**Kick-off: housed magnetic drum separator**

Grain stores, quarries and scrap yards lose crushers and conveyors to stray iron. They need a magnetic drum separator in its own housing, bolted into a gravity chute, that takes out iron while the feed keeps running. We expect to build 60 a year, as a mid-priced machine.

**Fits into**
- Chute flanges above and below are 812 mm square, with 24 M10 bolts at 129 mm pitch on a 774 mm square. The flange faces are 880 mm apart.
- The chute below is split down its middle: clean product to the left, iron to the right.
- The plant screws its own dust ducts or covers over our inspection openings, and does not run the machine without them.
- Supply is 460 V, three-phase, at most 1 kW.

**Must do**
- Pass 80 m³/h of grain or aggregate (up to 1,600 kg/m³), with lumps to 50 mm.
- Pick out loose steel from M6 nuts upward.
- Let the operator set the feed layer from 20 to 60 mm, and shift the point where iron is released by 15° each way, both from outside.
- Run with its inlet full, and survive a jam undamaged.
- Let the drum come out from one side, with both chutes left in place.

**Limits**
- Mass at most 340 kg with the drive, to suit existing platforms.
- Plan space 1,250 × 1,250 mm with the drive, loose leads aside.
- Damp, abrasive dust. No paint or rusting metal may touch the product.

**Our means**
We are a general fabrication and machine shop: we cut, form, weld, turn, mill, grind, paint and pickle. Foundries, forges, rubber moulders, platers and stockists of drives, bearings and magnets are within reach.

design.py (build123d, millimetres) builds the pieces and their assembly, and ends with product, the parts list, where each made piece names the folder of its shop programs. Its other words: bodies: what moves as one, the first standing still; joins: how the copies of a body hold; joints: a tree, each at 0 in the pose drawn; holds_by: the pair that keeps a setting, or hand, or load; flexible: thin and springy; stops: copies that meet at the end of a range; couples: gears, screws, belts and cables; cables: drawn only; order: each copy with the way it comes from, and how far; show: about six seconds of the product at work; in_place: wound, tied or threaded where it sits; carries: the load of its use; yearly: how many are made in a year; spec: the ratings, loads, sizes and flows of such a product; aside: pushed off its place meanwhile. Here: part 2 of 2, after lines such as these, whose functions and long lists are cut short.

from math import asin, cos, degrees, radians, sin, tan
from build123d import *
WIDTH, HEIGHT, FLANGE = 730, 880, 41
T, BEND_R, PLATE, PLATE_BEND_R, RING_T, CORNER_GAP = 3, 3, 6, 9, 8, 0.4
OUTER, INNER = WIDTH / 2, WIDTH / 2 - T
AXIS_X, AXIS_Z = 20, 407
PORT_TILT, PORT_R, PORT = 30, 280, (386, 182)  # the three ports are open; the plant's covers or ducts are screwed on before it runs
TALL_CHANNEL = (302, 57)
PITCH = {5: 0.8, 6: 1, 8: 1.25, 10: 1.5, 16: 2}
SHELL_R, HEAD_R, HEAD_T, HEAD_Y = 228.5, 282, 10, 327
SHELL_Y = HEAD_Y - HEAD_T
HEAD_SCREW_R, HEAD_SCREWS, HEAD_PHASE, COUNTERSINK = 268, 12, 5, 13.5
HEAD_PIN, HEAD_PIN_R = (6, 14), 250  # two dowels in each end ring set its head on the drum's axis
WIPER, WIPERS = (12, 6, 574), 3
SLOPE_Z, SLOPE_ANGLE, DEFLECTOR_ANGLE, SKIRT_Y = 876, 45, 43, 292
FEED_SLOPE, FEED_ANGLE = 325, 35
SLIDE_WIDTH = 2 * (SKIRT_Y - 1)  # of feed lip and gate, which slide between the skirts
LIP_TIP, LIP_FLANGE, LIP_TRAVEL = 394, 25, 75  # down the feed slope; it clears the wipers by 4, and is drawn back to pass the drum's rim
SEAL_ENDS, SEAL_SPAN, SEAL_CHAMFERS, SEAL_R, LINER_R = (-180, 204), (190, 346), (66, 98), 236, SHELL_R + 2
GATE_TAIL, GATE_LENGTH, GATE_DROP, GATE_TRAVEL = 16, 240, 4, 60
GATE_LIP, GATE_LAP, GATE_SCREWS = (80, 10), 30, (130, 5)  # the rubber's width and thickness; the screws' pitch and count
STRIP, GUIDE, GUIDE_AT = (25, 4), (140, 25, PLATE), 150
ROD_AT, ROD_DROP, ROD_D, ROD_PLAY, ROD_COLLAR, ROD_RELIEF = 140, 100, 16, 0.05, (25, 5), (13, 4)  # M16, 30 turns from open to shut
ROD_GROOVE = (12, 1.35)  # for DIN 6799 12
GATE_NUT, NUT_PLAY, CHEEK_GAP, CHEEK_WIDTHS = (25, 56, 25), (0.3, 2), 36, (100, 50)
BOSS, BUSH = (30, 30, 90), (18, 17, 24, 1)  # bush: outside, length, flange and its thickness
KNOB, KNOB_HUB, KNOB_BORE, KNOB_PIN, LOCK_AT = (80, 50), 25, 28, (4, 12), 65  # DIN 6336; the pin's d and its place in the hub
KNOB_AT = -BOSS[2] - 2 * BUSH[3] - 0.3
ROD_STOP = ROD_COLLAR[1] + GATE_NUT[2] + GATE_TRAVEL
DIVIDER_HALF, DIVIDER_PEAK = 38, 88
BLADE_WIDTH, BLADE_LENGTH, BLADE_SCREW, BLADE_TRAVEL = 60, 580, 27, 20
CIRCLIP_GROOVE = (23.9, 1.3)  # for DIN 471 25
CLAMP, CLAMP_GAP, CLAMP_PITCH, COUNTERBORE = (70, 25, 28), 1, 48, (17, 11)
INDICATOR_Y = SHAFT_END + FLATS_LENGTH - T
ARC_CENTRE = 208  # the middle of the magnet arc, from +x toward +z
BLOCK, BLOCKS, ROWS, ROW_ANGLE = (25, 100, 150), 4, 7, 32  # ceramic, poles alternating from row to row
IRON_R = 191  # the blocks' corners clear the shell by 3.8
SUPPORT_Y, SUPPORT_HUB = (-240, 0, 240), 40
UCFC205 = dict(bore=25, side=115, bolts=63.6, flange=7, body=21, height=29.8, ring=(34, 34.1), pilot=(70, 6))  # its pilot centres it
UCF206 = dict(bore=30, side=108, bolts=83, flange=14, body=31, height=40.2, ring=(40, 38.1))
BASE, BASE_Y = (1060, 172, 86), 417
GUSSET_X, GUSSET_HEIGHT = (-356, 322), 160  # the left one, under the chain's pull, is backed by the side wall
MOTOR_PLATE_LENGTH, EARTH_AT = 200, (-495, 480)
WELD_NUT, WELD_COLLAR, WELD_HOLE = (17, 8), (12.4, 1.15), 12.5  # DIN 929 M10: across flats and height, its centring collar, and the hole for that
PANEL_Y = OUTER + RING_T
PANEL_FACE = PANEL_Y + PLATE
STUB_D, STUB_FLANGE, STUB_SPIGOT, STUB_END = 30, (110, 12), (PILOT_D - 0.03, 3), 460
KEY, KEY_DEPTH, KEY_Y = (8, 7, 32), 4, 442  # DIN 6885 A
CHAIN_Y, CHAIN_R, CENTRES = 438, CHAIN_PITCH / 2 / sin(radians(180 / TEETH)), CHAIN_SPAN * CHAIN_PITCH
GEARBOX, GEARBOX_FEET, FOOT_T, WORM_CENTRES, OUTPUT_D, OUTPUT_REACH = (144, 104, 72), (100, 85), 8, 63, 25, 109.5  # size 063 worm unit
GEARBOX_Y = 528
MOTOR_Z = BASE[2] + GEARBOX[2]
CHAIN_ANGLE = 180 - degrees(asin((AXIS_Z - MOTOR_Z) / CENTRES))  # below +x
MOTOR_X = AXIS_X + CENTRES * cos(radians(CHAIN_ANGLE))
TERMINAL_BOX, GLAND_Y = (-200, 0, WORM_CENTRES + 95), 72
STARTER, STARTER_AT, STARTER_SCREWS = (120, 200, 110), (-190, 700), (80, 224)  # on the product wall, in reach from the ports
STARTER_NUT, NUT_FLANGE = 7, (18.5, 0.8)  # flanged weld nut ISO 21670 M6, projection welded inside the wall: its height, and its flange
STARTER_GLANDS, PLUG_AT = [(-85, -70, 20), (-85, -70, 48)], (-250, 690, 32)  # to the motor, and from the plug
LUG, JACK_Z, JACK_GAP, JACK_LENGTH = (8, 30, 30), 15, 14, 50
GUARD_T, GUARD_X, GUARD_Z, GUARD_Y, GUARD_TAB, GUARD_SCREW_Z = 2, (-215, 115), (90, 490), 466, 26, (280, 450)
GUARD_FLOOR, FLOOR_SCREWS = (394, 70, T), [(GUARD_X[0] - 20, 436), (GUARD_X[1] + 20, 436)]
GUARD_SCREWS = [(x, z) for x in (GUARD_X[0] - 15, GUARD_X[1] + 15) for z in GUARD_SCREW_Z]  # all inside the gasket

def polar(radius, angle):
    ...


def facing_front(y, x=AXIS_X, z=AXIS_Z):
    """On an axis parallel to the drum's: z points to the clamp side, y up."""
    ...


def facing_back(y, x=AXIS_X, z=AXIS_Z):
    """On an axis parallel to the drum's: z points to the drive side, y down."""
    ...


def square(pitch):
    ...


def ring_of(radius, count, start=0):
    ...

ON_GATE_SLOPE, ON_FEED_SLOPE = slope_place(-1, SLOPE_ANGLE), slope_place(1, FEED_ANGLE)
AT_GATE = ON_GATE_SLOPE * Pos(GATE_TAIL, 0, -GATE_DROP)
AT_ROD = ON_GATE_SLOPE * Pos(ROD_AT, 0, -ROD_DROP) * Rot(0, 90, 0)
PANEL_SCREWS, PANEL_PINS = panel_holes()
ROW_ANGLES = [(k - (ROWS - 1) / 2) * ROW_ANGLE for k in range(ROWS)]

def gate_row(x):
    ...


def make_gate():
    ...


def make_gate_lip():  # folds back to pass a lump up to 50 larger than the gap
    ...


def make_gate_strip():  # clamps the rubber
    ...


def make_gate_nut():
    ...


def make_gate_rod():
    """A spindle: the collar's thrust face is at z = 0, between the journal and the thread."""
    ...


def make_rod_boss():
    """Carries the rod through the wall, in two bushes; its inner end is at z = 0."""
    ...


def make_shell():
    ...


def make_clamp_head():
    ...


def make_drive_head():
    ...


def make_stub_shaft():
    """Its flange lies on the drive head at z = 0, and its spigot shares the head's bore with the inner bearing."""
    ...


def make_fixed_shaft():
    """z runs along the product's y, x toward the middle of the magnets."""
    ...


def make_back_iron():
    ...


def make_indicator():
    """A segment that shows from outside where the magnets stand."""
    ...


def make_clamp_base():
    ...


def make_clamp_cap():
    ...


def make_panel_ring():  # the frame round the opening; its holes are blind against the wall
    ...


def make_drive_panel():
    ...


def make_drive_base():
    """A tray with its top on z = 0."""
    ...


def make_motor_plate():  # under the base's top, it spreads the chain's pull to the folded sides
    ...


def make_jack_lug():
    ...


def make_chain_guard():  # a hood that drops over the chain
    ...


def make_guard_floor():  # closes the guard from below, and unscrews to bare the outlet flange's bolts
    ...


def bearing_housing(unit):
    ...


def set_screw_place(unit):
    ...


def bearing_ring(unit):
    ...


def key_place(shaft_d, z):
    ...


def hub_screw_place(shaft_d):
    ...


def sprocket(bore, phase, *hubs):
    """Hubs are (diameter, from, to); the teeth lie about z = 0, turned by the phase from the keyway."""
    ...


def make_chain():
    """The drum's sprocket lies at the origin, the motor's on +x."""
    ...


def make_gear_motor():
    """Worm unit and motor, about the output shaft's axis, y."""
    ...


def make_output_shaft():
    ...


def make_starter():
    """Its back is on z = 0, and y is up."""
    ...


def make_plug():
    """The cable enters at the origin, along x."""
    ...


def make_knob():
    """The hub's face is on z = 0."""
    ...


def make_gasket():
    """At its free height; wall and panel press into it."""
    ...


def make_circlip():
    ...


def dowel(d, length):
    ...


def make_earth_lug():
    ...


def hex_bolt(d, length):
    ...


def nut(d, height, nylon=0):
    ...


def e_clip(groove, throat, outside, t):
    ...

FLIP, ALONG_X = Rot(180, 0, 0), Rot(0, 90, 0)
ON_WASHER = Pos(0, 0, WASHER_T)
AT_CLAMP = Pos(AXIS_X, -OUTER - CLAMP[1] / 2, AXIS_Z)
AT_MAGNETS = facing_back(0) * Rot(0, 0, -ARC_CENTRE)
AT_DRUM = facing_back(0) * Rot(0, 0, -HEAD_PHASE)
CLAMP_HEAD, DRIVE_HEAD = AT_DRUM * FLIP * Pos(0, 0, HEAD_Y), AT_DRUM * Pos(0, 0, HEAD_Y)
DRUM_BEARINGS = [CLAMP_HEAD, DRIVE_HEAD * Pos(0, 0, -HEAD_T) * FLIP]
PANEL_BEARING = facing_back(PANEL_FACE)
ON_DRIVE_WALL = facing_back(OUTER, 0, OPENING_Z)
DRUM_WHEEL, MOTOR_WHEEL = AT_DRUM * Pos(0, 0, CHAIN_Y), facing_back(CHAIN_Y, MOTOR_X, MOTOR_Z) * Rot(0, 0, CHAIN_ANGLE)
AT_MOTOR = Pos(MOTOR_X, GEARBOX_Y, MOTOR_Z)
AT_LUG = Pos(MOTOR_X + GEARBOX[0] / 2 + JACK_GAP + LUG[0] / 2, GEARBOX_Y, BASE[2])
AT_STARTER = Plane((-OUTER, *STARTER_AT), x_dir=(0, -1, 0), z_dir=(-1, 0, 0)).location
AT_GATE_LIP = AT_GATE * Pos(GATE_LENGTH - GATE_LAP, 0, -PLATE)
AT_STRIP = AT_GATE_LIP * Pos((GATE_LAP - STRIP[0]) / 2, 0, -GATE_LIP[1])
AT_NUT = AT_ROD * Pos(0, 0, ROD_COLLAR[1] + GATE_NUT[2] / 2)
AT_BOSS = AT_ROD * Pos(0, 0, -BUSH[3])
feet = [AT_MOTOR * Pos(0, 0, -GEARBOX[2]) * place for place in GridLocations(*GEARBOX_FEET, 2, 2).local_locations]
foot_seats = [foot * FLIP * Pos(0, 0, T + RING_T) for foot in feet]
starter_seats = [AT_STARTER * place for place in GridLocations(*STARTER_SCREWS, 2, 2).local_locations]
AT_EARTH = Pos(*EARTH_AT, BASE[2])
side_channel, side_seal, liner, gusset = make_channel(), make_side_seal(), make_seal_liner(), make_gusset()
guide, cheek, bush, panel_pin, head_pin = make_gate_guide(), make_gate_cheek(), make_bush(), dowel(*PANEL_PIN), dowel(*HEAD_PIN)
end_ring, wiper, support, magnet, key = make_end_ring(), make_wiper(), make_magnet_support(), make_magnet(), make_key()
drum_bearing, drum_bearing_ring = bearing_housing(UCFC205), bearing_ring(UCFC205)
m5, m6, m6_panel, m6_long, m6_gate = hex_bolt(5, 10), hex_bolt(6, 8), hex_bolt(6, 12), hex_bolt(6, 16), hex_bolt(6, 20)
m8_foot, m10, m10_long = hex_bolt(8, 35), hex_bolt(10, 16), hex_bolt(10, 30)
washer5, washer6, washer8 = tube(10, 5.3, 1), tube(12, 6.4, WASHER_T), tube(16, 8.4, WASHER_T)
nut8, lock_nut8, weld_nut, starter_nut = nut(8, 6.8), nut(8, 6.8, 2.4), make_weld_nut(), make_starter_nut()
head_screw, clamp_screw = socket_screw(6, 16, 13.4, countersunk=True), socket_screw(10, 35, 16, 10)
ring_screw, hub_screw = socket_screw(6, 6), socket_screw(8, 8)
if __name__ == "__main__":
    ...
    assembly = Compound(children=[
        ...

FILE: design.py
        *[ON_GATE_SLOPE * Pos(GUIDE_AT, side * (SKIRT_Y - GUIDE[1] / 2), -GATE_DROP - PLATE) * guide for side in (-1, 1)],  # Gate guide
        AT_GATE * make_gate(),  # Gate-1
        AT_GATE_LIP * make_gate_lip(),  # Gate lip-1
        AT_STRIP * make_gate_strip(),  # Gate strip-1
        *[AT_STRIP * place * Pos(0, 0, -STRIP[1]) * FLIP * m6_gate for place in gate_row(STRIP[0] / 2)],  # Gate screw

        *[AT_NUT * Pos(0, side * (CHEEK_GAP + PLATE) / 2) * Rot(0, -90, 0) * Rot(90, 0, 0) * cheek for side in (-1, 1)],  # Gate cheek
        AT_NUT * make_gate_nut(),  # Gate nut-1
        AT_BOSS * make_rod_boss(),  # Rod boss-1
        *[place * bush for place in (AT_BOSS, AT_BOSS * Pos(0, 0, -BOSS[2]) * FLIP)],  # Rod bush
        AT_ROD * make_gate_rod(),  # Gate rod-1
        AT_ROD * Pos(0, 0, ROD_STOP) * Rot(0, 0, 180) * e_clip(ROD_GROOVE[0], 10.2, 23, 1.3),  # Rod clip-1
        AT_ROD * Pos(0, 0, KNOB_AT) * make_knob(),  # Knob-1
        AT_ROD * Pos(0, 12, KNOB_AT - KNOB_PIN[1]) * Rot(90, 0, 0) * dowel(KNOB_PIN[0], 24),  # Knob pin-1
        AT_BOSS * Pos((ROD_D - ROD_PLAY) / 2 + 12, 0, -LOCK_AT) * ALONG_X * m6_panel,  # Lock screw-1
        AT_CLAMP * FLIP * make_clamp_base(),  # Clamp base-1
        AT_CLAMP * make_clamp_cap(),  # Clamp cap-1
        *[AT_CLAMP * Pos(side * CLAMP_PITCH / 2, 0, CLAMP_GAP / 2 + CLAMP[2] - COUNTERBORE[1]) * clamp_screw for side in (-1, 1)],  # Clamp screw
        AT_MAGNETS * make_fixed_shaft(),  # Fixed shaft-1
        AT_MAGNETS * Pos(0, 0, INDICATOR_Y) * make_indicator(),  # Indicator-1
        AT_MAGNETS * Pos(0, 0, INDICATOR_Y - CIRCLIP_GROOVE[1]) * Rot(0, 0, 90) * make_circlip(),  # Circlip-1
        *[AT_MAGNETS * Pos(0, 0, y) * support for y in SUPPORT_Y],  # Magnet support
        AT_MAGNETS * make_back_iron(),  # Back iron-1
        *[AT_MAGNETS * Rot(0, 0, a) * Pos(IRON_R + BLOCK[0] / 2, 0, (k - (BLOCKS - 1) / 2) * BLOCK[2]) * magnet for a in ROW_ANGLES for k in range(BLOCKS)],  # Magnet
        AT_DRUM * Pos(0, 0, -SHELL_Y) * make_shell(),  # Shell-1
        *[AT_DRUM * Pos(0, 0, y) * end_ring for y in (-SHELL_Y, SHELL_Y - RING_T)],  # End ring
        *[AT_DRUM * place * wiper for place in ring_of(SHELL_R + WIPER[1] / 2, WIPERS, 60)],  # Wiper
        CLAMP_HEAD * make_clamp_head(),  # Clamp head-1
        DRIVE_HEAD * make_drive_head(),  # Drive head-1
        *[end * place * Pos(0, 0, -HEAD_T - RING_T) * head_pin for end in (CLAMP_HEAD, DRIVE_HEAD) for place in ring_of(HEAD_PIN_R, 2)],  # Head pin
        *[end * place * head_screw for end in (CLAMP_HEAD, DRIVE_HEAD) for place in ring_of(HEAD_SCREW_R, HEAD_SCREWS)],  # Head screw
        DRIVE_HEAD * make_stub_shaft(),  # Stub shaft-1
        *[place * drum_bearing for place in DRUM_BEARINGS],  # Drum bearing
        *[place * drum_bearing_ring for place in DRUM_BEARINGS],  # Drum bearing ring
        *[DRUM_BEARINGS[0] * place * Pos(0, 0, UCFC205["flange"]) * m10 for place in square(UCFC205["bolts"])],  # Bearing bolt
        *[DRUM_BEARINGS[1] * place * Pos(0, 0, UCFC205["flange"]) * m10_long for place in square(UCFC205["bolts"])],  # Stub bolt
        *[place * ring_screw for place in (CLAMP_HEAD * set_screw_place(UCFC205), PANEL_BEARING * set_screw_place(UCF206))],  # Ring screw
        ON_DRIVE_WALL * make_panel_ring(),  # Panel ring-1
        ON_DRIVE_WALL * Pos(0, 0, RING_T / 2) * make_gasket(),  # Gasket-1
        *[ON_DRIVE_WALL * place * panel_pin for place in PANEL_PINS],  # Panel pin
        ON_DRIVE_WALL * Pos(0, 0, RING_T) * make_drive_panel(),  # Drive panel-1
        *[ON_DRIVE_WALL * Pos(0, 0, RING_T + PLATE) * place * m6_panel for place in PANEL_SCREWS],  # Panel screw
        PANEL_BEARING * bearing_housing(UCF206),  # Panel bearing-1
        PANEL_BEARING * bearing_ring(UCF206),  # Panel bearing ring-1
        *[PANEL_BEARING * place * Pos(0, 0, UCF206["flange"]) * m10_long for place in square(UCF206["bolts"])],  # Panel bearing bolt
        *[facing_front(PANEL_Y) * place * weld_nut for place in square(UCF206["bolts"])],  # Panel bearing nut
        *[Plane.YZ.offset(x).location * Pos(OUTER, 0) * gusset for x in GUSSET_X],  # Gusset
        Pos(0, BASE_Y + BASE[1] / 2, BASE[2]) * make_drive_base(),  # Drive base-1
        Pos(0, BASE_Y + BASE[1] / 2, BASE[2] - T) * make_motor_plate(),  # Motor plate-1
        AT_LUG * make_jack_lug(),  # Jack lug-1
        AT_LUG * Pos(JACK_LENGTH - JACK_GAP - LUG[0] / 2, 0, JACK_Z) * ALONG_X * hex_bolt(8, JACK_LENGTH),  # Jack screw-1
        AT_LUG * Pos(LUG[0] / 2, 0, JACK_Z) * ALONG_X * nut8,  # Jack nut-1
        AT_MOTOR * make_gear_motor(),  # Gear motor-1
        MOTOR_WHEEL * make_output_shaft(),  # Gear motor shaft-1
        *[seat * washer8 for seat in foot_seats],  # Foot washer
        *[seat * ON_WASHER * m8_foot for seat in foot_seats],  # Foot screw
        *[foot * Pos(0, 0, FOOT_T) * lock_nut8 for foot in feet],  # Foot nut
        DRUM_WHEEL * sprocket(STUB_D, CHAIN_ANGLE + HEAD_PHASE, (60, -13, 22)),  # Sprocket-1
        MOTOR_WHEEL * sprocket(OUTPUT_D, 0, (89, -16, 7), (50, -39, 22)),  # Torque limiter-1
        *[wheel * key_place(d, KEY_Y - CHAIN_Y) * key for wheel, d in ((DRUM_WHEEL, STUB_D), (MOTOR_WHEEL, OUTPUT_D))],  # Key
        *[wheel * hub_screw_place(d) * hub_screw for wheel, d in ((DRUM_WHEEL, STUB_D), (MOTOR_WHEEL, OUTPUT_D))],  # Hub screw
        facing_back(CHAIN_Y) * Rot(0, 0, CHAIN_ANGLE) * make_chain(),  # Chain-1
        Pos() * make_chain_guard(),  # Chain guard-1
        *[facing_back(PANEL_FACE + GUARD_T, x, z) * m6 for x, z in GUARD_SCREWS],  # Guard screw
        Pos(0, 0, BASE[2]) * make_guard_floor(),  # Guard floor-1
        *[Pos(x, y, BASE[2] + T) * m6 for x, y in FLOOR_SCREWS],  # Floor screw
        AT_STARTER * make_starter(),  # Starter-1
        *[seat * Pos(0, 0, 5) * m6_long for seat in starter_seats],  # Starter screw
        *[seat * Pos(0, 0, -T) * FLIP * starter_nut for seat in starter_seats],  # Starter nut

        Pos(PLUG_AT) * make_plug(),  # Plug-1
        AT_EARTH * FLIP * Pos(0, 0, T) * hex_bolt(6, 20),  # Earth stud-1
        AT_EARTH * nut(6, 5.2),  # Earth nut-1
        AT_EARTH * Pos(0, 0, 5.2) * make_earth_lug(),  # Earth lug-1
        AT_EARTH * Pos(0, 0, 6.2) * nut(6, 5.2, 1.8),  # Earth lock nut-1
    ])


# ---- The product

STAINLESS, STEEL, BRONZE, RUBBER = "stainless steel 304", "mild steel S235", "phosphor bronze", "rubber NR"
MADE = ["Clamp wall", "Iron wall", "Drive wall", "Product wall", "Channel", "Tall channel", "Level rib", "Diagonal rib", "Short rib",
        "Long rib", "Front deflector", "Rear deflector", "Gate slope", "Feed slope", "Feed lip", "Side seal", "Divider", "Divider blade",
        "Gate", "Gate guide", "Gate rod", "Rod boss", "Clamp base", "Clamp cap", "Fixed shaft", "Indicator", "Shell", "End ring", "Wiper",
        "Clamp head", "Drive head", "Stub shaft", "Panel ring", "Drive panel", "Gusset", "Drive base", "Jack lug", "Chain guard", "Guard floor",
        "Nut bar", "Lip keeper", "Motor plate", "Gate strip", "Gate cheek", "Saddle"]
MATERIALS = {**dict.fromkeys(MADE, STAINLESS), "Magnet support": STEEL, "Back iron": STEEL, "Gate nut": BRONZE, "Gate lip": RUBBER, "Seal liner": RUBBER}
FINISHES = {STAINLESS: "stainless steel", STEEL: "grey paint", BRONZE: "bronze", RUBBER: "black rubber"}

# Screws in tapped holes take threadlocker, except those that make a setting; they are listed as plain threads
FASTENERS = {"Lip screw": "ISO4017 M6x16", "Seal screw": "ISO4017 M5x10", "Blade screw": "ISO4017 M6x16", "Gate screw": "ISO4017 M6x20",
             "Guard screw": "ISO4017 M6x8", "Floor screw": "ISO4017 M6x8", "Starter screw": "ISO4017 M6x16", "Head pin": "ISO2338 6x14",
             "Seal washer": "ISO7089 M5", "Blade washer": "ISO7089 M6", "Foot washer": "ISO7089 M8",
             "Rod clip": "DIN6799 12", "Knob pin": "ISO2338 4x24", "Lock screw": "ISO4017 M6x12", "Panel screw": "ISO4017 M6x12",
             "Panel pin": "ISO2338 6x20", "Foot screw": "ISO4017 M8x35", "Foot nut": "ISO7040 M8", "Jack screw": "ISO4017 M8x50",
             "Jack nut": "ISO4032 M8", "Clamp screw": "ISO4762 M10x35", "Head screw": "ISO10642 M6x16", "Bearing bolt": "ISO4017 M10x16",
             "Stub bolt": "ISO4017 M10x30", "Panel bearing bolt": "ISO4017 M10x30", "Hub screw": "ISO4026 M8x8",
             "Earth stud": "ISO4017 M6x20", "Earth nut": "ISO4032 M6", "Earth lock nut": "ISO7040 M6",
             "Ring screw": "ISO4026 M6x6"}
DRUM_BEARING = "stainless piloted flange ball bearing unit UCFC205, double seals and shield"
DRIVE_BEARING = "stainless flanged ball bearing unit UCF206, double seals and shield"
GEAR_MOTOR = "worm gear motor 0.75 kW 230/460 V three-phase, 50:1, 35 rpm"
UP, DOWN, LEFT, RIGHT, FRONT, BACK = [0, 0, 1], [0, 0, -1], [-1, 0, 0], [1, 0, 0], [0, -1, 0], [0, 1, 0]
AXIS = [AXIS_X, 0, AXIS_Z]
ROD_TURN = 360 * GATE_TRAVEL / PITCH[ROD_D]


def copies(name, last, first=1):
    return [f"{name}-{k}" for k in range(first, last + 1)]


def thread(place, d, depth):
    """A tapped hole in a bought part, from a place downward."""
    return {"male": False, "d": d, "pitch": PITCH[d], "from": list(place.position), "to": list((place * Pos(0, 0, -depth)).position)}


def put(names, way, travel):
    return {"put": [names] if isinstance(names, str) else names, "from": list(way), "travel": travel}


def route(names, *moves):
    return {"put": [names] if isinstance(names, str) else names, "path": [list(move) for move in moves]}


def slant(length, angle):
    x, z = polar(length, angle)
    return [x, 0, z]


def weld(piece, *others):
    return [[piece, other, "weld"] for other in others]


def press(pieces, other):
    return [[piece, other, "press"] for piece in pieces]


def from_starter(gland):
    """A cable leaves its gland, and lies along the top of the tall channel."""
    across, up, out = gland
    return [["housing", [-OUTER - out, STARTER_AT[0] - across, STARTER_AT[1] + up], BACK],
            *[["housing", [-OUTER - out, y, AXIS_Z + TALL_CHANNEL[0] / 2 + 6], BACK] for y in (100, OUTER)]]


def seal_steps(side):
    """The seal lifts clear of the drum's rim, and leaves by the upper port or by the drive wall's opening."""
    n, drop = (1, 50) if side < 0 else (2, 170)
    return [{"group": f"seal {n}", "steps": [{"put": [f"Side seal-{n}"]}, put(f"Seal liner-{n}", [0, -side, 0], 30)]},
            route(f"@seal {n}", [0, side * 7, 0], slant(63, 90 + PORT_TILT), [0, side * 42, 0], slant(-drop, 90 + PORT_TILT),
                  slant(-sum(SEAL_ENDS) / 2, PORT_TILT), [0, side * 300, 0]),
            *[put(copies(name, 3 * n, 3 * n - 2), [0, side, 0], 150) for name in ("Seal washer", "Seal screw")]]


def by_opening(names, *moves):
    """Comes in by the drive wall's opening, before the drum."""
    return route(names, *moves, [0, 950, 0])


CARRIER = ["Fixed shaft-1", *copies("Magnet support", 3), "Back iron-1", *copies("Magnet", ROWS * BLOCKS)]

product = {
    "name": "Housed magnetic drum separator",
    "yearly": 60,
    "pieces": {
        **{name: {"folder": name.lower().replace(" ", "_"), "material": material, "finish": FINISHES[material]} for name, material in MATERIALS.items()},
        **{name: {"bought": size, "material": STAINLESS, "finish": "stainless steel"} for name, size in FASTENERS.items()},
        "Magnet": {"bought": "ceramic magnet block 150 x 100 x 25", "material": "ferrite", "finish": "dark grey paint", "grams": 1840},
        "Drum bearing": {"bought": DRUM_BEARING, "finish": "stainless steel", "grams": 750},
        "Drum bearing ring": {"bought": DRUM_BEARING, "finish": "steel", "grams": 150, "threads": [thread(set_screw_place(UCFC205), 6, 6)]},
        "Panel bearing": {"bought": DRIVE_BEARING, "finish": "stainless steel", "grams": 900},
        "Panel bearing ring": {"bought": DRIVE_BEARING, "finish": "steel", "grams": 200, "threads": [thread(set_screw_place(UCF206), 6, 6)]},
        "Panel bearing nut": {"bought": "weld nut DIN 929 M10", "material": STAINLESS, "finish": "stainless steel", "grams": 10,
                              "threads": [thread(Pos(0, 0, WELD_NUT[1]), 10, WELD_NUT[1] + WELD_COLLAR[1])]},
        "Starter nut": {"bought": "flanged weld nut ISO 21670 M6", "material": STAINLESS, "finish": "stainless steel", "grams": 4,
                        "threads": [thread(Pos(0, 0, STARTER_NUT), 6, STARTER_NUT)]},
        "Gasket": {"bought": "self-adhesive EPDM sponge strip 8 x 12", "material": "foam", "finish": "black rubber", "grams": 35},
        "Gear motor": {"bought": GEAR_MOTOR, "finish": "#3a5a8c paint", "grams": 16000},
        "Gear motor shaft": {"bought": GEAR_MOTOR, "finish": "steel", "grams": 650},
        "Sprocket": {"bought": "sprocket ANSI 50, 22 teeth, bore 30 with keyway", "finish": "blackened steel", "grams": 1000, "threads": [thread(hub_screw_place(STUB_D), 8, 8)]},
        "Torque limiter": {"bought": "friction torque limiter 145 N m with sprocket ANSI 50, 22 teeth, bore 25 with keyway", "finish": "blackened steel", "grams": 1900,
                           "threads": [thread(hub_screw_place(OUTPUT_D), 8, 8)]},
        "Chain": {"bought": "roller chain ANSI 50, 58 links", "finish": "steel", "grams": 950},
        "Key": {"bought": "parallel key DIN 6885 A 8 x 7 x 32", "finish": "steel", "grams": 13},
        # In a jam the limiter slips at 145 N m; the monitor trips after 2 s above 120 N m, and the drum works at 100 or less
        "Starter": {"bought": "enclosed three-phase starter 460 V IP65 with start button, emergency stop, no-volt release, overload relay 1.25 to 2 A and shaft-power monitor",
                    "finish": "grey plastic", "grams": 1600},
        "Plug": {"bought": "three-phase plug IEC 60309, 460 V 16 A, 3 poles and earth", "finish": "red plastic", "grams": 150},
        "Earth lug": {"bought": "ring terminal M6 for 2.5 mm2", "material": "copper", "finish": "tin", "grams": 2},
        "Circlip": {"bought": "circlip DIN 471 25 x 1.2", "material": "stainless spring steel 301", "finish": "stainless steel", "grams": 2, "flexible": True},
        "Rod bush": {"bought": "flanged wrapped bronze bush ISO 3547, 16 x 18 x 17", "material": BRONZE, "finish": "bronze", "grams": 10},
        "Knob": {"bought": "star knob DIN 6336, 80 mm, bore 16, cross drilled", "material": "aluminium A356", "finish": "black paint", "grams": 200},
    },
    "bodies": {
        "housing": ["Clamp wall-1"],
        "magnets": [*CARRIER, "Indicator-1", "Circlip-1", *copies("Drum bearing ring", 2), "Ring screw-1"],  # the inner bearing floats on its journal
        "drum": ["Shell-1", *copies("End ring", 2), *copies("Wiper", WIPERS), "Clamp head-1", "Drive head-1", *copies("Head pin", 4), *copies("Head screw", 2 * HEAD_SCREWS),
                 "Stub shaft-1", *copies("Drum bearing", 2), *copies("Bearing bolt", 4), *copies("Stub bolt", 4), "Panel bearing ring-1", "Ring screw-2", "Sprocket-1", "Key-1", "Hub screw-1"],
        "motor shaft": ["Gear motor shaft-1", "Torque limiter-1", "Key-2", "Hub screw-2"],  # the limiter's sprocket slips on its hub in a jam
        "gate": ["Gate-1", "Gate lip-1", "Gate strip-1", *copies("Gate screw", GATE_SCREWS[1]), *copies("Gate cheek", 2), "Gate nut-1"],
        "rod": ["Gate rod-1", "Rod clip-1", "Knob-1", "Knob pin-1"],
        "blade": ["Divider blade-1"],
    },
    # Welds are TIG, and continuous where they close the housing or the drum. The magnets are bonded with epoxy, on primer.
    # Slopes, guides and keeper are welded on the side away from what slides on them.
    # The heads are bedded in sealant, the drive base's corners are welded, and cut edges are deburred
    "joins": [
        *weld("Clamp wall-1", "Iron wall-1", "Product wall-1", "Front deflector-1", "Divider-1", "Level rib-1", "Diagonal rib-1", "Short rib-1", "Long rib-1", "Clamp base-1"),
        *weld("Drive wall-1", "Iron wall-1", "Product wall-1", "Rear deflector-1", "Divider-1", "Panel ring-1", *copies("Gusset", 2)),
        *weld("Iron wall-1", *copies("Channel", 2), "Feed slope-1", "Front deflector-1", "Rear deflector-1"),
        *weld("Product wall-1", "Tall channel-1", "Gate slope-1", "Rod boss-1", "Front deflector-1", "Rear deflector-1", *copies("Starter nut", 4)),
        *weld("Divider-1", "Nut bar-1", "Saddle-1"),
        *weld("Front deflector-1", "Gate slope-1", "Feed slope-1", "Gate guide-1", "Lip keeper-1"),
        *weld("Rear deflector-1", "Gate slope-1", "Feed slope-1", "Gate guide-2", "Lip keeper-1"),
        *weld("Gate-1", *copies("Gate cheek", 2)),
        *weld("Drive panel-1", *copies("Panel bearing nut", 4)),
        *weld("Level rib-1", "Short rib-1", "Long rib-1"),
        *weld("Diagonal rib-1", "Short rib-1", "Long rib-1"),
        *weld("Drive base-1", *copies("Gusset", 2), "Jack lug-1", "Motor plate-1"),
        *weld("Fixed shaft-1", *copies("Magnet support", 3)),
        *weld("Back iron-1", *copies("Magnet support", 3)),
        *weld("Shell-1", *copies("End ring", 2), *copies("Wiper", WIPERS)),
        ["Rod clip-1", "Gate rod-1", "snap"], ["Circlip-1", "Fixed shaft-1", "snap"], ["Knob pin-1", "Gate rod-1", "press"],
        *press(copies("Rod bush", 2), "Rod boss-1"), *press(copies("Panel pin", 2), "Panel ring-1"),
        *press(copies("Head pin", 2), "End ring-1"), *press(copies("Head pin", 4, 3), "End ring-2"),
        ["Gasket-1", "Drive wall-1", "glue"], *[[f"Seal liner-{k}", f"Side seal-{k}", "glue"] for k in (1, 2)],
        *[[name, "Back iron-1", "glue"] for name in copies("Magnet", ROWS * BLOCKS)],
    ],
    "joints": [
        {"name": "motor", "type": "hinge", "on": "housing", "moves": "motor shaft", "at": [MOTOR_X, CHAIN_Y, MOTOR_Z], "axis": FRONT},
        {"name": "drum", "type": "hinge", "on": "housing", "moves": "drum", "at": AXIS, "axis": FRONT},
        {"name": "magnets", "type": "hinge", "on": "housing", "moves": "magnets", "at": AXIS, "axis": FRONT, "holds_by": ["Clamp cap-1", "Fixed shaft-1"]},
        {"name": "rod", "type": "hinge", "on": "housing", "moves": "rod", "at": list(AT_ROD.position), "axis": slant(-1, -SLOPE_ANGLE), "range": [0, ROD_TURN],
         "holds_by": ["Lock screw-1", "Gate rod-1"]},
        {"name": "gate", "type": "slide", "on": "housing", "moves": "gate", "at": list(AT_GATE.position), "axis": slant(1, -SLOPE_ANGLE), "range": [0, GATE_TRAVEL]},
        {"name": "blade", "type": "slide", "on": "housing", "moves": "blade", "at": [0, 0, DIVIDER_PEAK], "axis": slant(1, 45), "range": [0, BLADE_TRAVEL],
         "holds_by": ["Blade washer-2", "Divider blade-1"]},
    ],
    "stops": [
        {"joint": "gate", "at": 0, "between": ["Gate nut-1", "Gate rod-1"]},
        {"joint": "gate", "at": GATE_TRAVEL, "between": ["Gate nut-1", "Rod clip-1"]},
        *[{"joint": "blade", "at": end, "between": ["Divider blade-1", "Blade screw-2"]} for end in (0, BLADE_TRAVEL)],
    ],
    "couples": [{"follows": "drum", "drive": "motor", "between": ["Sprocket-1", "Torque limiter-1"], "belt": "Chain-1"},
                {"follows": "gate", "drive": "rod", "ratio": PITCH[ROD_D] / 360, "between": ["Gate nut-1", "Gate rod-1"]}],
    "cables": [{"d": 10, "finish": "black rubber", "through": [  # three phases and earth each: the supply, and then the motor's
        *from_starter(STARTER_GLANDS[1]), ["housing", [PLUG_AT[0] - 150, PLUG_AT[1], AXIS_Z - 100], DOWN], ["housing", list(PLUG_AT), RIGHT]]},
        {"d": 10, "finish": "black rubber", "through": [
            *from_starter(STARTER_GLANDS[0]),
            ["housing", [MOTOR_X + TERMINAL_BOX[0], GEARBOX_Y + GLAND_Y + 60, MOTOR_Z + TERMINAL_BOX[2] + 70], DOWN],
            ["housing", [MOTOR_X + TERMINAL_BOX[0], GEARBOX_Y + GLAND_Y, MOTOR_Z + TERMINAL_BOX[2]], FRONT]]},
        {"d": 4, "finish": "green plastic", "through": [  # the housing's own earth, from the terminal box
            ["housing", [MOTOR_X + TERMINAL_BOX[0] - GLAND_Y, GEARBOX_Y, MOTOR_Z + TERMINAL_BOX[2]], LEFT],
            ["housing", [EARTH_AT[0], EARTH_AT[1] + 80, MOTOR_Z + 40], DOWN], ["housing", [EARTH_AT[0], EARTH_AT[1] + 21, BASE[2] + 7.7], FRONT]]}],
    "order": [
        {"put": ["Clamp wall-1"]},
        put("Level rib-1", FRONT, 60), put(["Short rib-1", "Long rib-1"], FRONT, 60), put("Diagonal rib-1", FRONT, 60), put("Clamp base-1", FRONT, 60),
        {"group": "product wall", "steps": [{"put": ["Product wall-1"]}, put(copies("Starter nut", 4), RIGHT, 20)]},
        put("Iron wall-1", RIGHT, 100), put("@product wall", LEFT, 100), put("Drive wall-1", BACK, 100),
        {"group": "divider", "steps": [{"put": ["Divider-1"]}, put("Nut bar-1", DOWN, 100), put("Saddle-1", UP, 100)]}, put("@divider", UP, HEIGHT + 20),
        put(["Front deflector-1", "Rear deflector-1"], UP, 400), put([*copies("Gate guide", 2), "Lip keeper-1"], UP, 250), put("Rod boss-1", slant(-1, -SLOPE_ANGLE), 70),
        put("Feed slope-1", UP, 250), put("Gate slope-1", UP, 250),
        put(copies("Channel", 2), RIGHT, 60), put("Tall channel-1", LEFT, 80),
        put("Panel ring-1", BACK, 60), put(copies("Gusset", 2), BACK, 60),
        {"group": "base", "steps": [{"put": ["Drive base-1"]}, put("Motor plate-1", DOWN, 100), put("Jack lug-1", UP, 60)]}, put("@base", BACK, 80),
        put(copies("Panel pin", 2), BACK, 30),
        by_opening("Rod bush-1", slant(30, -SLOPE_ANGLE), [150, 0, -250]), route("Rod bush-2", slant(-30, -SLOPE_ANGLE), [-100, 0, 0]),
        by_opening("Gate rod-1", slant(130, -SLOPE_ANGLE), [150, 0, -200]), route("Knob-1", slant(-30, -SLOPE_ANGLE), [-100, 0, 0]),
        put("Knob pin-1", BACK, 60), put("Lock screw-1", slant(1, 180 + SLOPE_ANGLE), 60),
        {"group": "gate", "steps": [
            {"put": ["Gate-1"]}, put(copies("Gate cheek", 2), slant(1, 180 + SLOPE_ANGLE), 60), put("Gate nut-1", BACK, 80),
            *[put(names, slant(1, 180 + SLOPE_ANGLE), 60) for names in ("Gate lip-1", "Gate strip-1", copies("Gate screw", GATE_SCREWS[1]))]]},
        by_opening("@gate", slant(GATE_LENGTH - 10, -SLOPE_ANGLE), [50, 0, -170]), by_opening("Rod clip-1", slant(40, 180 + SLOPE_ANGLE), [150, 0, -150]),
        by_opening("Feed lip-1", slant(170, FEED_ANGLE), [-100, 0, -300]),
        *[route(names, slant(20, 135), [0, 0, HEIGHT]) for names in ("Divider blade-1", copies("Blade washer", 3), copies("Blade screw", 3))],
        {"group": "drum", "steps": [
            {"group": "carrier", "steps": [
                {"put": ["Fixed shaft-1"]}, put(copies("Magnet support", 3), BACK, 600), put("Back iron-1", BACK, 700),
                *[put(f"Magnet-{row * BLOCKS + k + 1}", slant(1, ARC_CENTRE - angle), 60) for row, angle in enumerate(ROW_ANGLES) for k in range(BLOCKS)]]},
            {"group": "drive end", "steps": [
                {"put": ["Drive head-1"]}, put("Stub shaft-1", BACK, 40),
                put(["Drum bearing-2", "Drum bearing ring-2"], FRONT, 40), put(copies("Stub bolt", 4), FRONT, 60)]},
            {"put": ["Shell-1"]}, put("End ring-1", FRONT, 40), put("End ring-2", BACK, 40),
            *[put(f"Wiper-{k + 1}", slant(1, HEAD_PHASE - 60 - 120 * k), 80) for k in range(WIPERS)],
            put(copies("Head pin", 2), FRONT, 30), put(copies("Head pin", 4, 3), BACK, 30),
            put("@drive end", BACK, 80), put(copies("Head screw", 2 * HEAD_SCREWS, HEAD_SCREWS + 1), BACK, 160),
            put("@carrier", FRONT, 700),  # lowered into the upright drum, between plastic shims that are then drawn out
            put("Clamp head-1", FRONT, 140), put(copies("Head screw", HEAD_SCREWS), FRONT, 140),
            put(["Drum bearing-1", "Drum bearing ring-1"], FRONT, 140), put(copies("Bearing bolt", 4), FRONT, 140),
            put("Ring screw-1", slant(1, HEAD_PHASE), 300)]},
        {**put("@drum", BACK, 1050), "aside": {"Feed lip-1": slant(LIP_TRAVEL, FEED_ANGLE)}},  # set down in the clamp base and on the saddle
        put("Clamp cap-1", FRONT, 90), route(copies("Clamp screw", 2), [0, 0, 50], [0, -80, 0]), put("Indicator-1", FRONT, 40), put("Circlip-1", FRONT, 40),
        route("Lip screw-1", slant(120, FEED_ANGLE - 90), [30, 0, 30], [0, 400, 0]), *seal_steps(-1), *seal_steps(1),
        route("Gasket-1", [0, 20, 0], [0, 0, 40], [0, 250, 0]),
        {"group": "panel", "steps": [{"put": ["Drive panel-1"]}, put(copies("Panel bearing nut", 4), FRONT, 30)]},
        route("@panel", [0, 110, 0], [0, 0, 60], [0, 160, 0]), route(copies("Panel screw", len(PANEL_SCREWS)), [0, 30, 0], [0, 0, 40], [0, 230, 0]),
        put(["Panel bearing-1", "Panel bearing ring-1"], BACK, 220), put(copies("Panel bearing bolt", 4), BACK, 220),  # the stub is levered up off the saddle
        route("Ring screw-2", [30, 0, 0], [0, 200, 0]),
        route("Key-1", slant(30, HEAD_PHASE), [0, 180, 0]), put("Sprocket-1", BACK, 200), route("Hub screw-1", slant(50, HEAD_PHASE), [0, 180, 0]),
        route("Guard floor-1", [0, 20, 0], [0, 0, 60], [0, 220, 0]), route(copies("Floor screw", 2), [0, 0, 60], [0, 220, 0]),
        {"group": "drive", "steps": [
            {"put": ["Gear motor-1", "Gear motor shaft-1"]}, put("Key-2", slant(1, -CHAIN_ANGLE), 100), put("Torque limiter-1", FRONT, 80), put("Hub screw-2", slant(1, -CHAIN_ANGLE), 100)]},
        put("@drive", BACK, 220), put(copies("Foot washer", 4), DOWN, 100), put(copies("Foot screw", 4), DOWN, 120),
        *[route(copies("Foot nut", last, last - 1), [0, 0, 17], [side * 80, 0, 0], [0, 200, 0]) for last, side in ((2, -1), (4, 1))],
        {"put": ["Chain-1"], "in_place": "opened"},
        {"group": "jack", "steps": [{"put": ["Jack screw-1"]}, put("Jack nut-1", LEFT, 60)]}, put("@jack", RIGHT, 600),
        route("Chain guard-1", [0, 0, 300], [0, 250, 0]), route(copies("Guard screw", 4), [0, 20, 0], [0, 0, 250], [0, 250, 0]),
        put("Earth stud-1", DOWN, 100), put("Earth nut-1", UP, 40), put("Earth lug-1", UP, 40), put("Earth lock nut-1", UP, 40),
        put("Starter-1", LEFT, 100), put(copies("Starter screw", 4), LEFT, 160), put("Plug-1", BACK, 100),
    ],
    "carries": [{"on": ["Shell-1"], "newtons": 600}, {"on": ["Feed slope-1"], "newtons": 500},  # an inlet full of aggregate
                {"on": ["Gate-1"], "newtons": 350, "way": slant(1, 180 + SLOPE_ANGLE)}],
    "spec": {
        "size": [BASE[0], None, HEIGHT], "grams": 334000, "volts": 460, "watts": 750,
        "work": [{"drive": "motor", "by": "motor", "out": "drum", "travel": 360, "newtons": 100000, "rated": 140000},
                 {"drive": "rod", "by": "hand", "out": "gate", "travel": GATE_TRAVEL, "newtons": 250}],
        "loads": [{"joint": "drum", "newton_metres": 145},  # a jam, up to the limiter's setting
                  {"on": "Gate-1", "newtons": 620, "way": slant(1, 180 + SLOPE_ANGLE), "at": list((AT_GATE * Pos(GATE_LENGTH - 10, SLIDE_WIDTH / 2 - 20)).position)}],
    },
    "show": [
        {"move": {"rod": ROD_TURN / 2, "magnets": 20, "blade": 12}, "seconds": 1.8},
        {"move": {"motor": 720}, "seconds": 3.4, "steady": True},
        {"move": {"rod": 0, "magnets": 0, "blade": 0}, "seconds": 1.5},
    ],
}
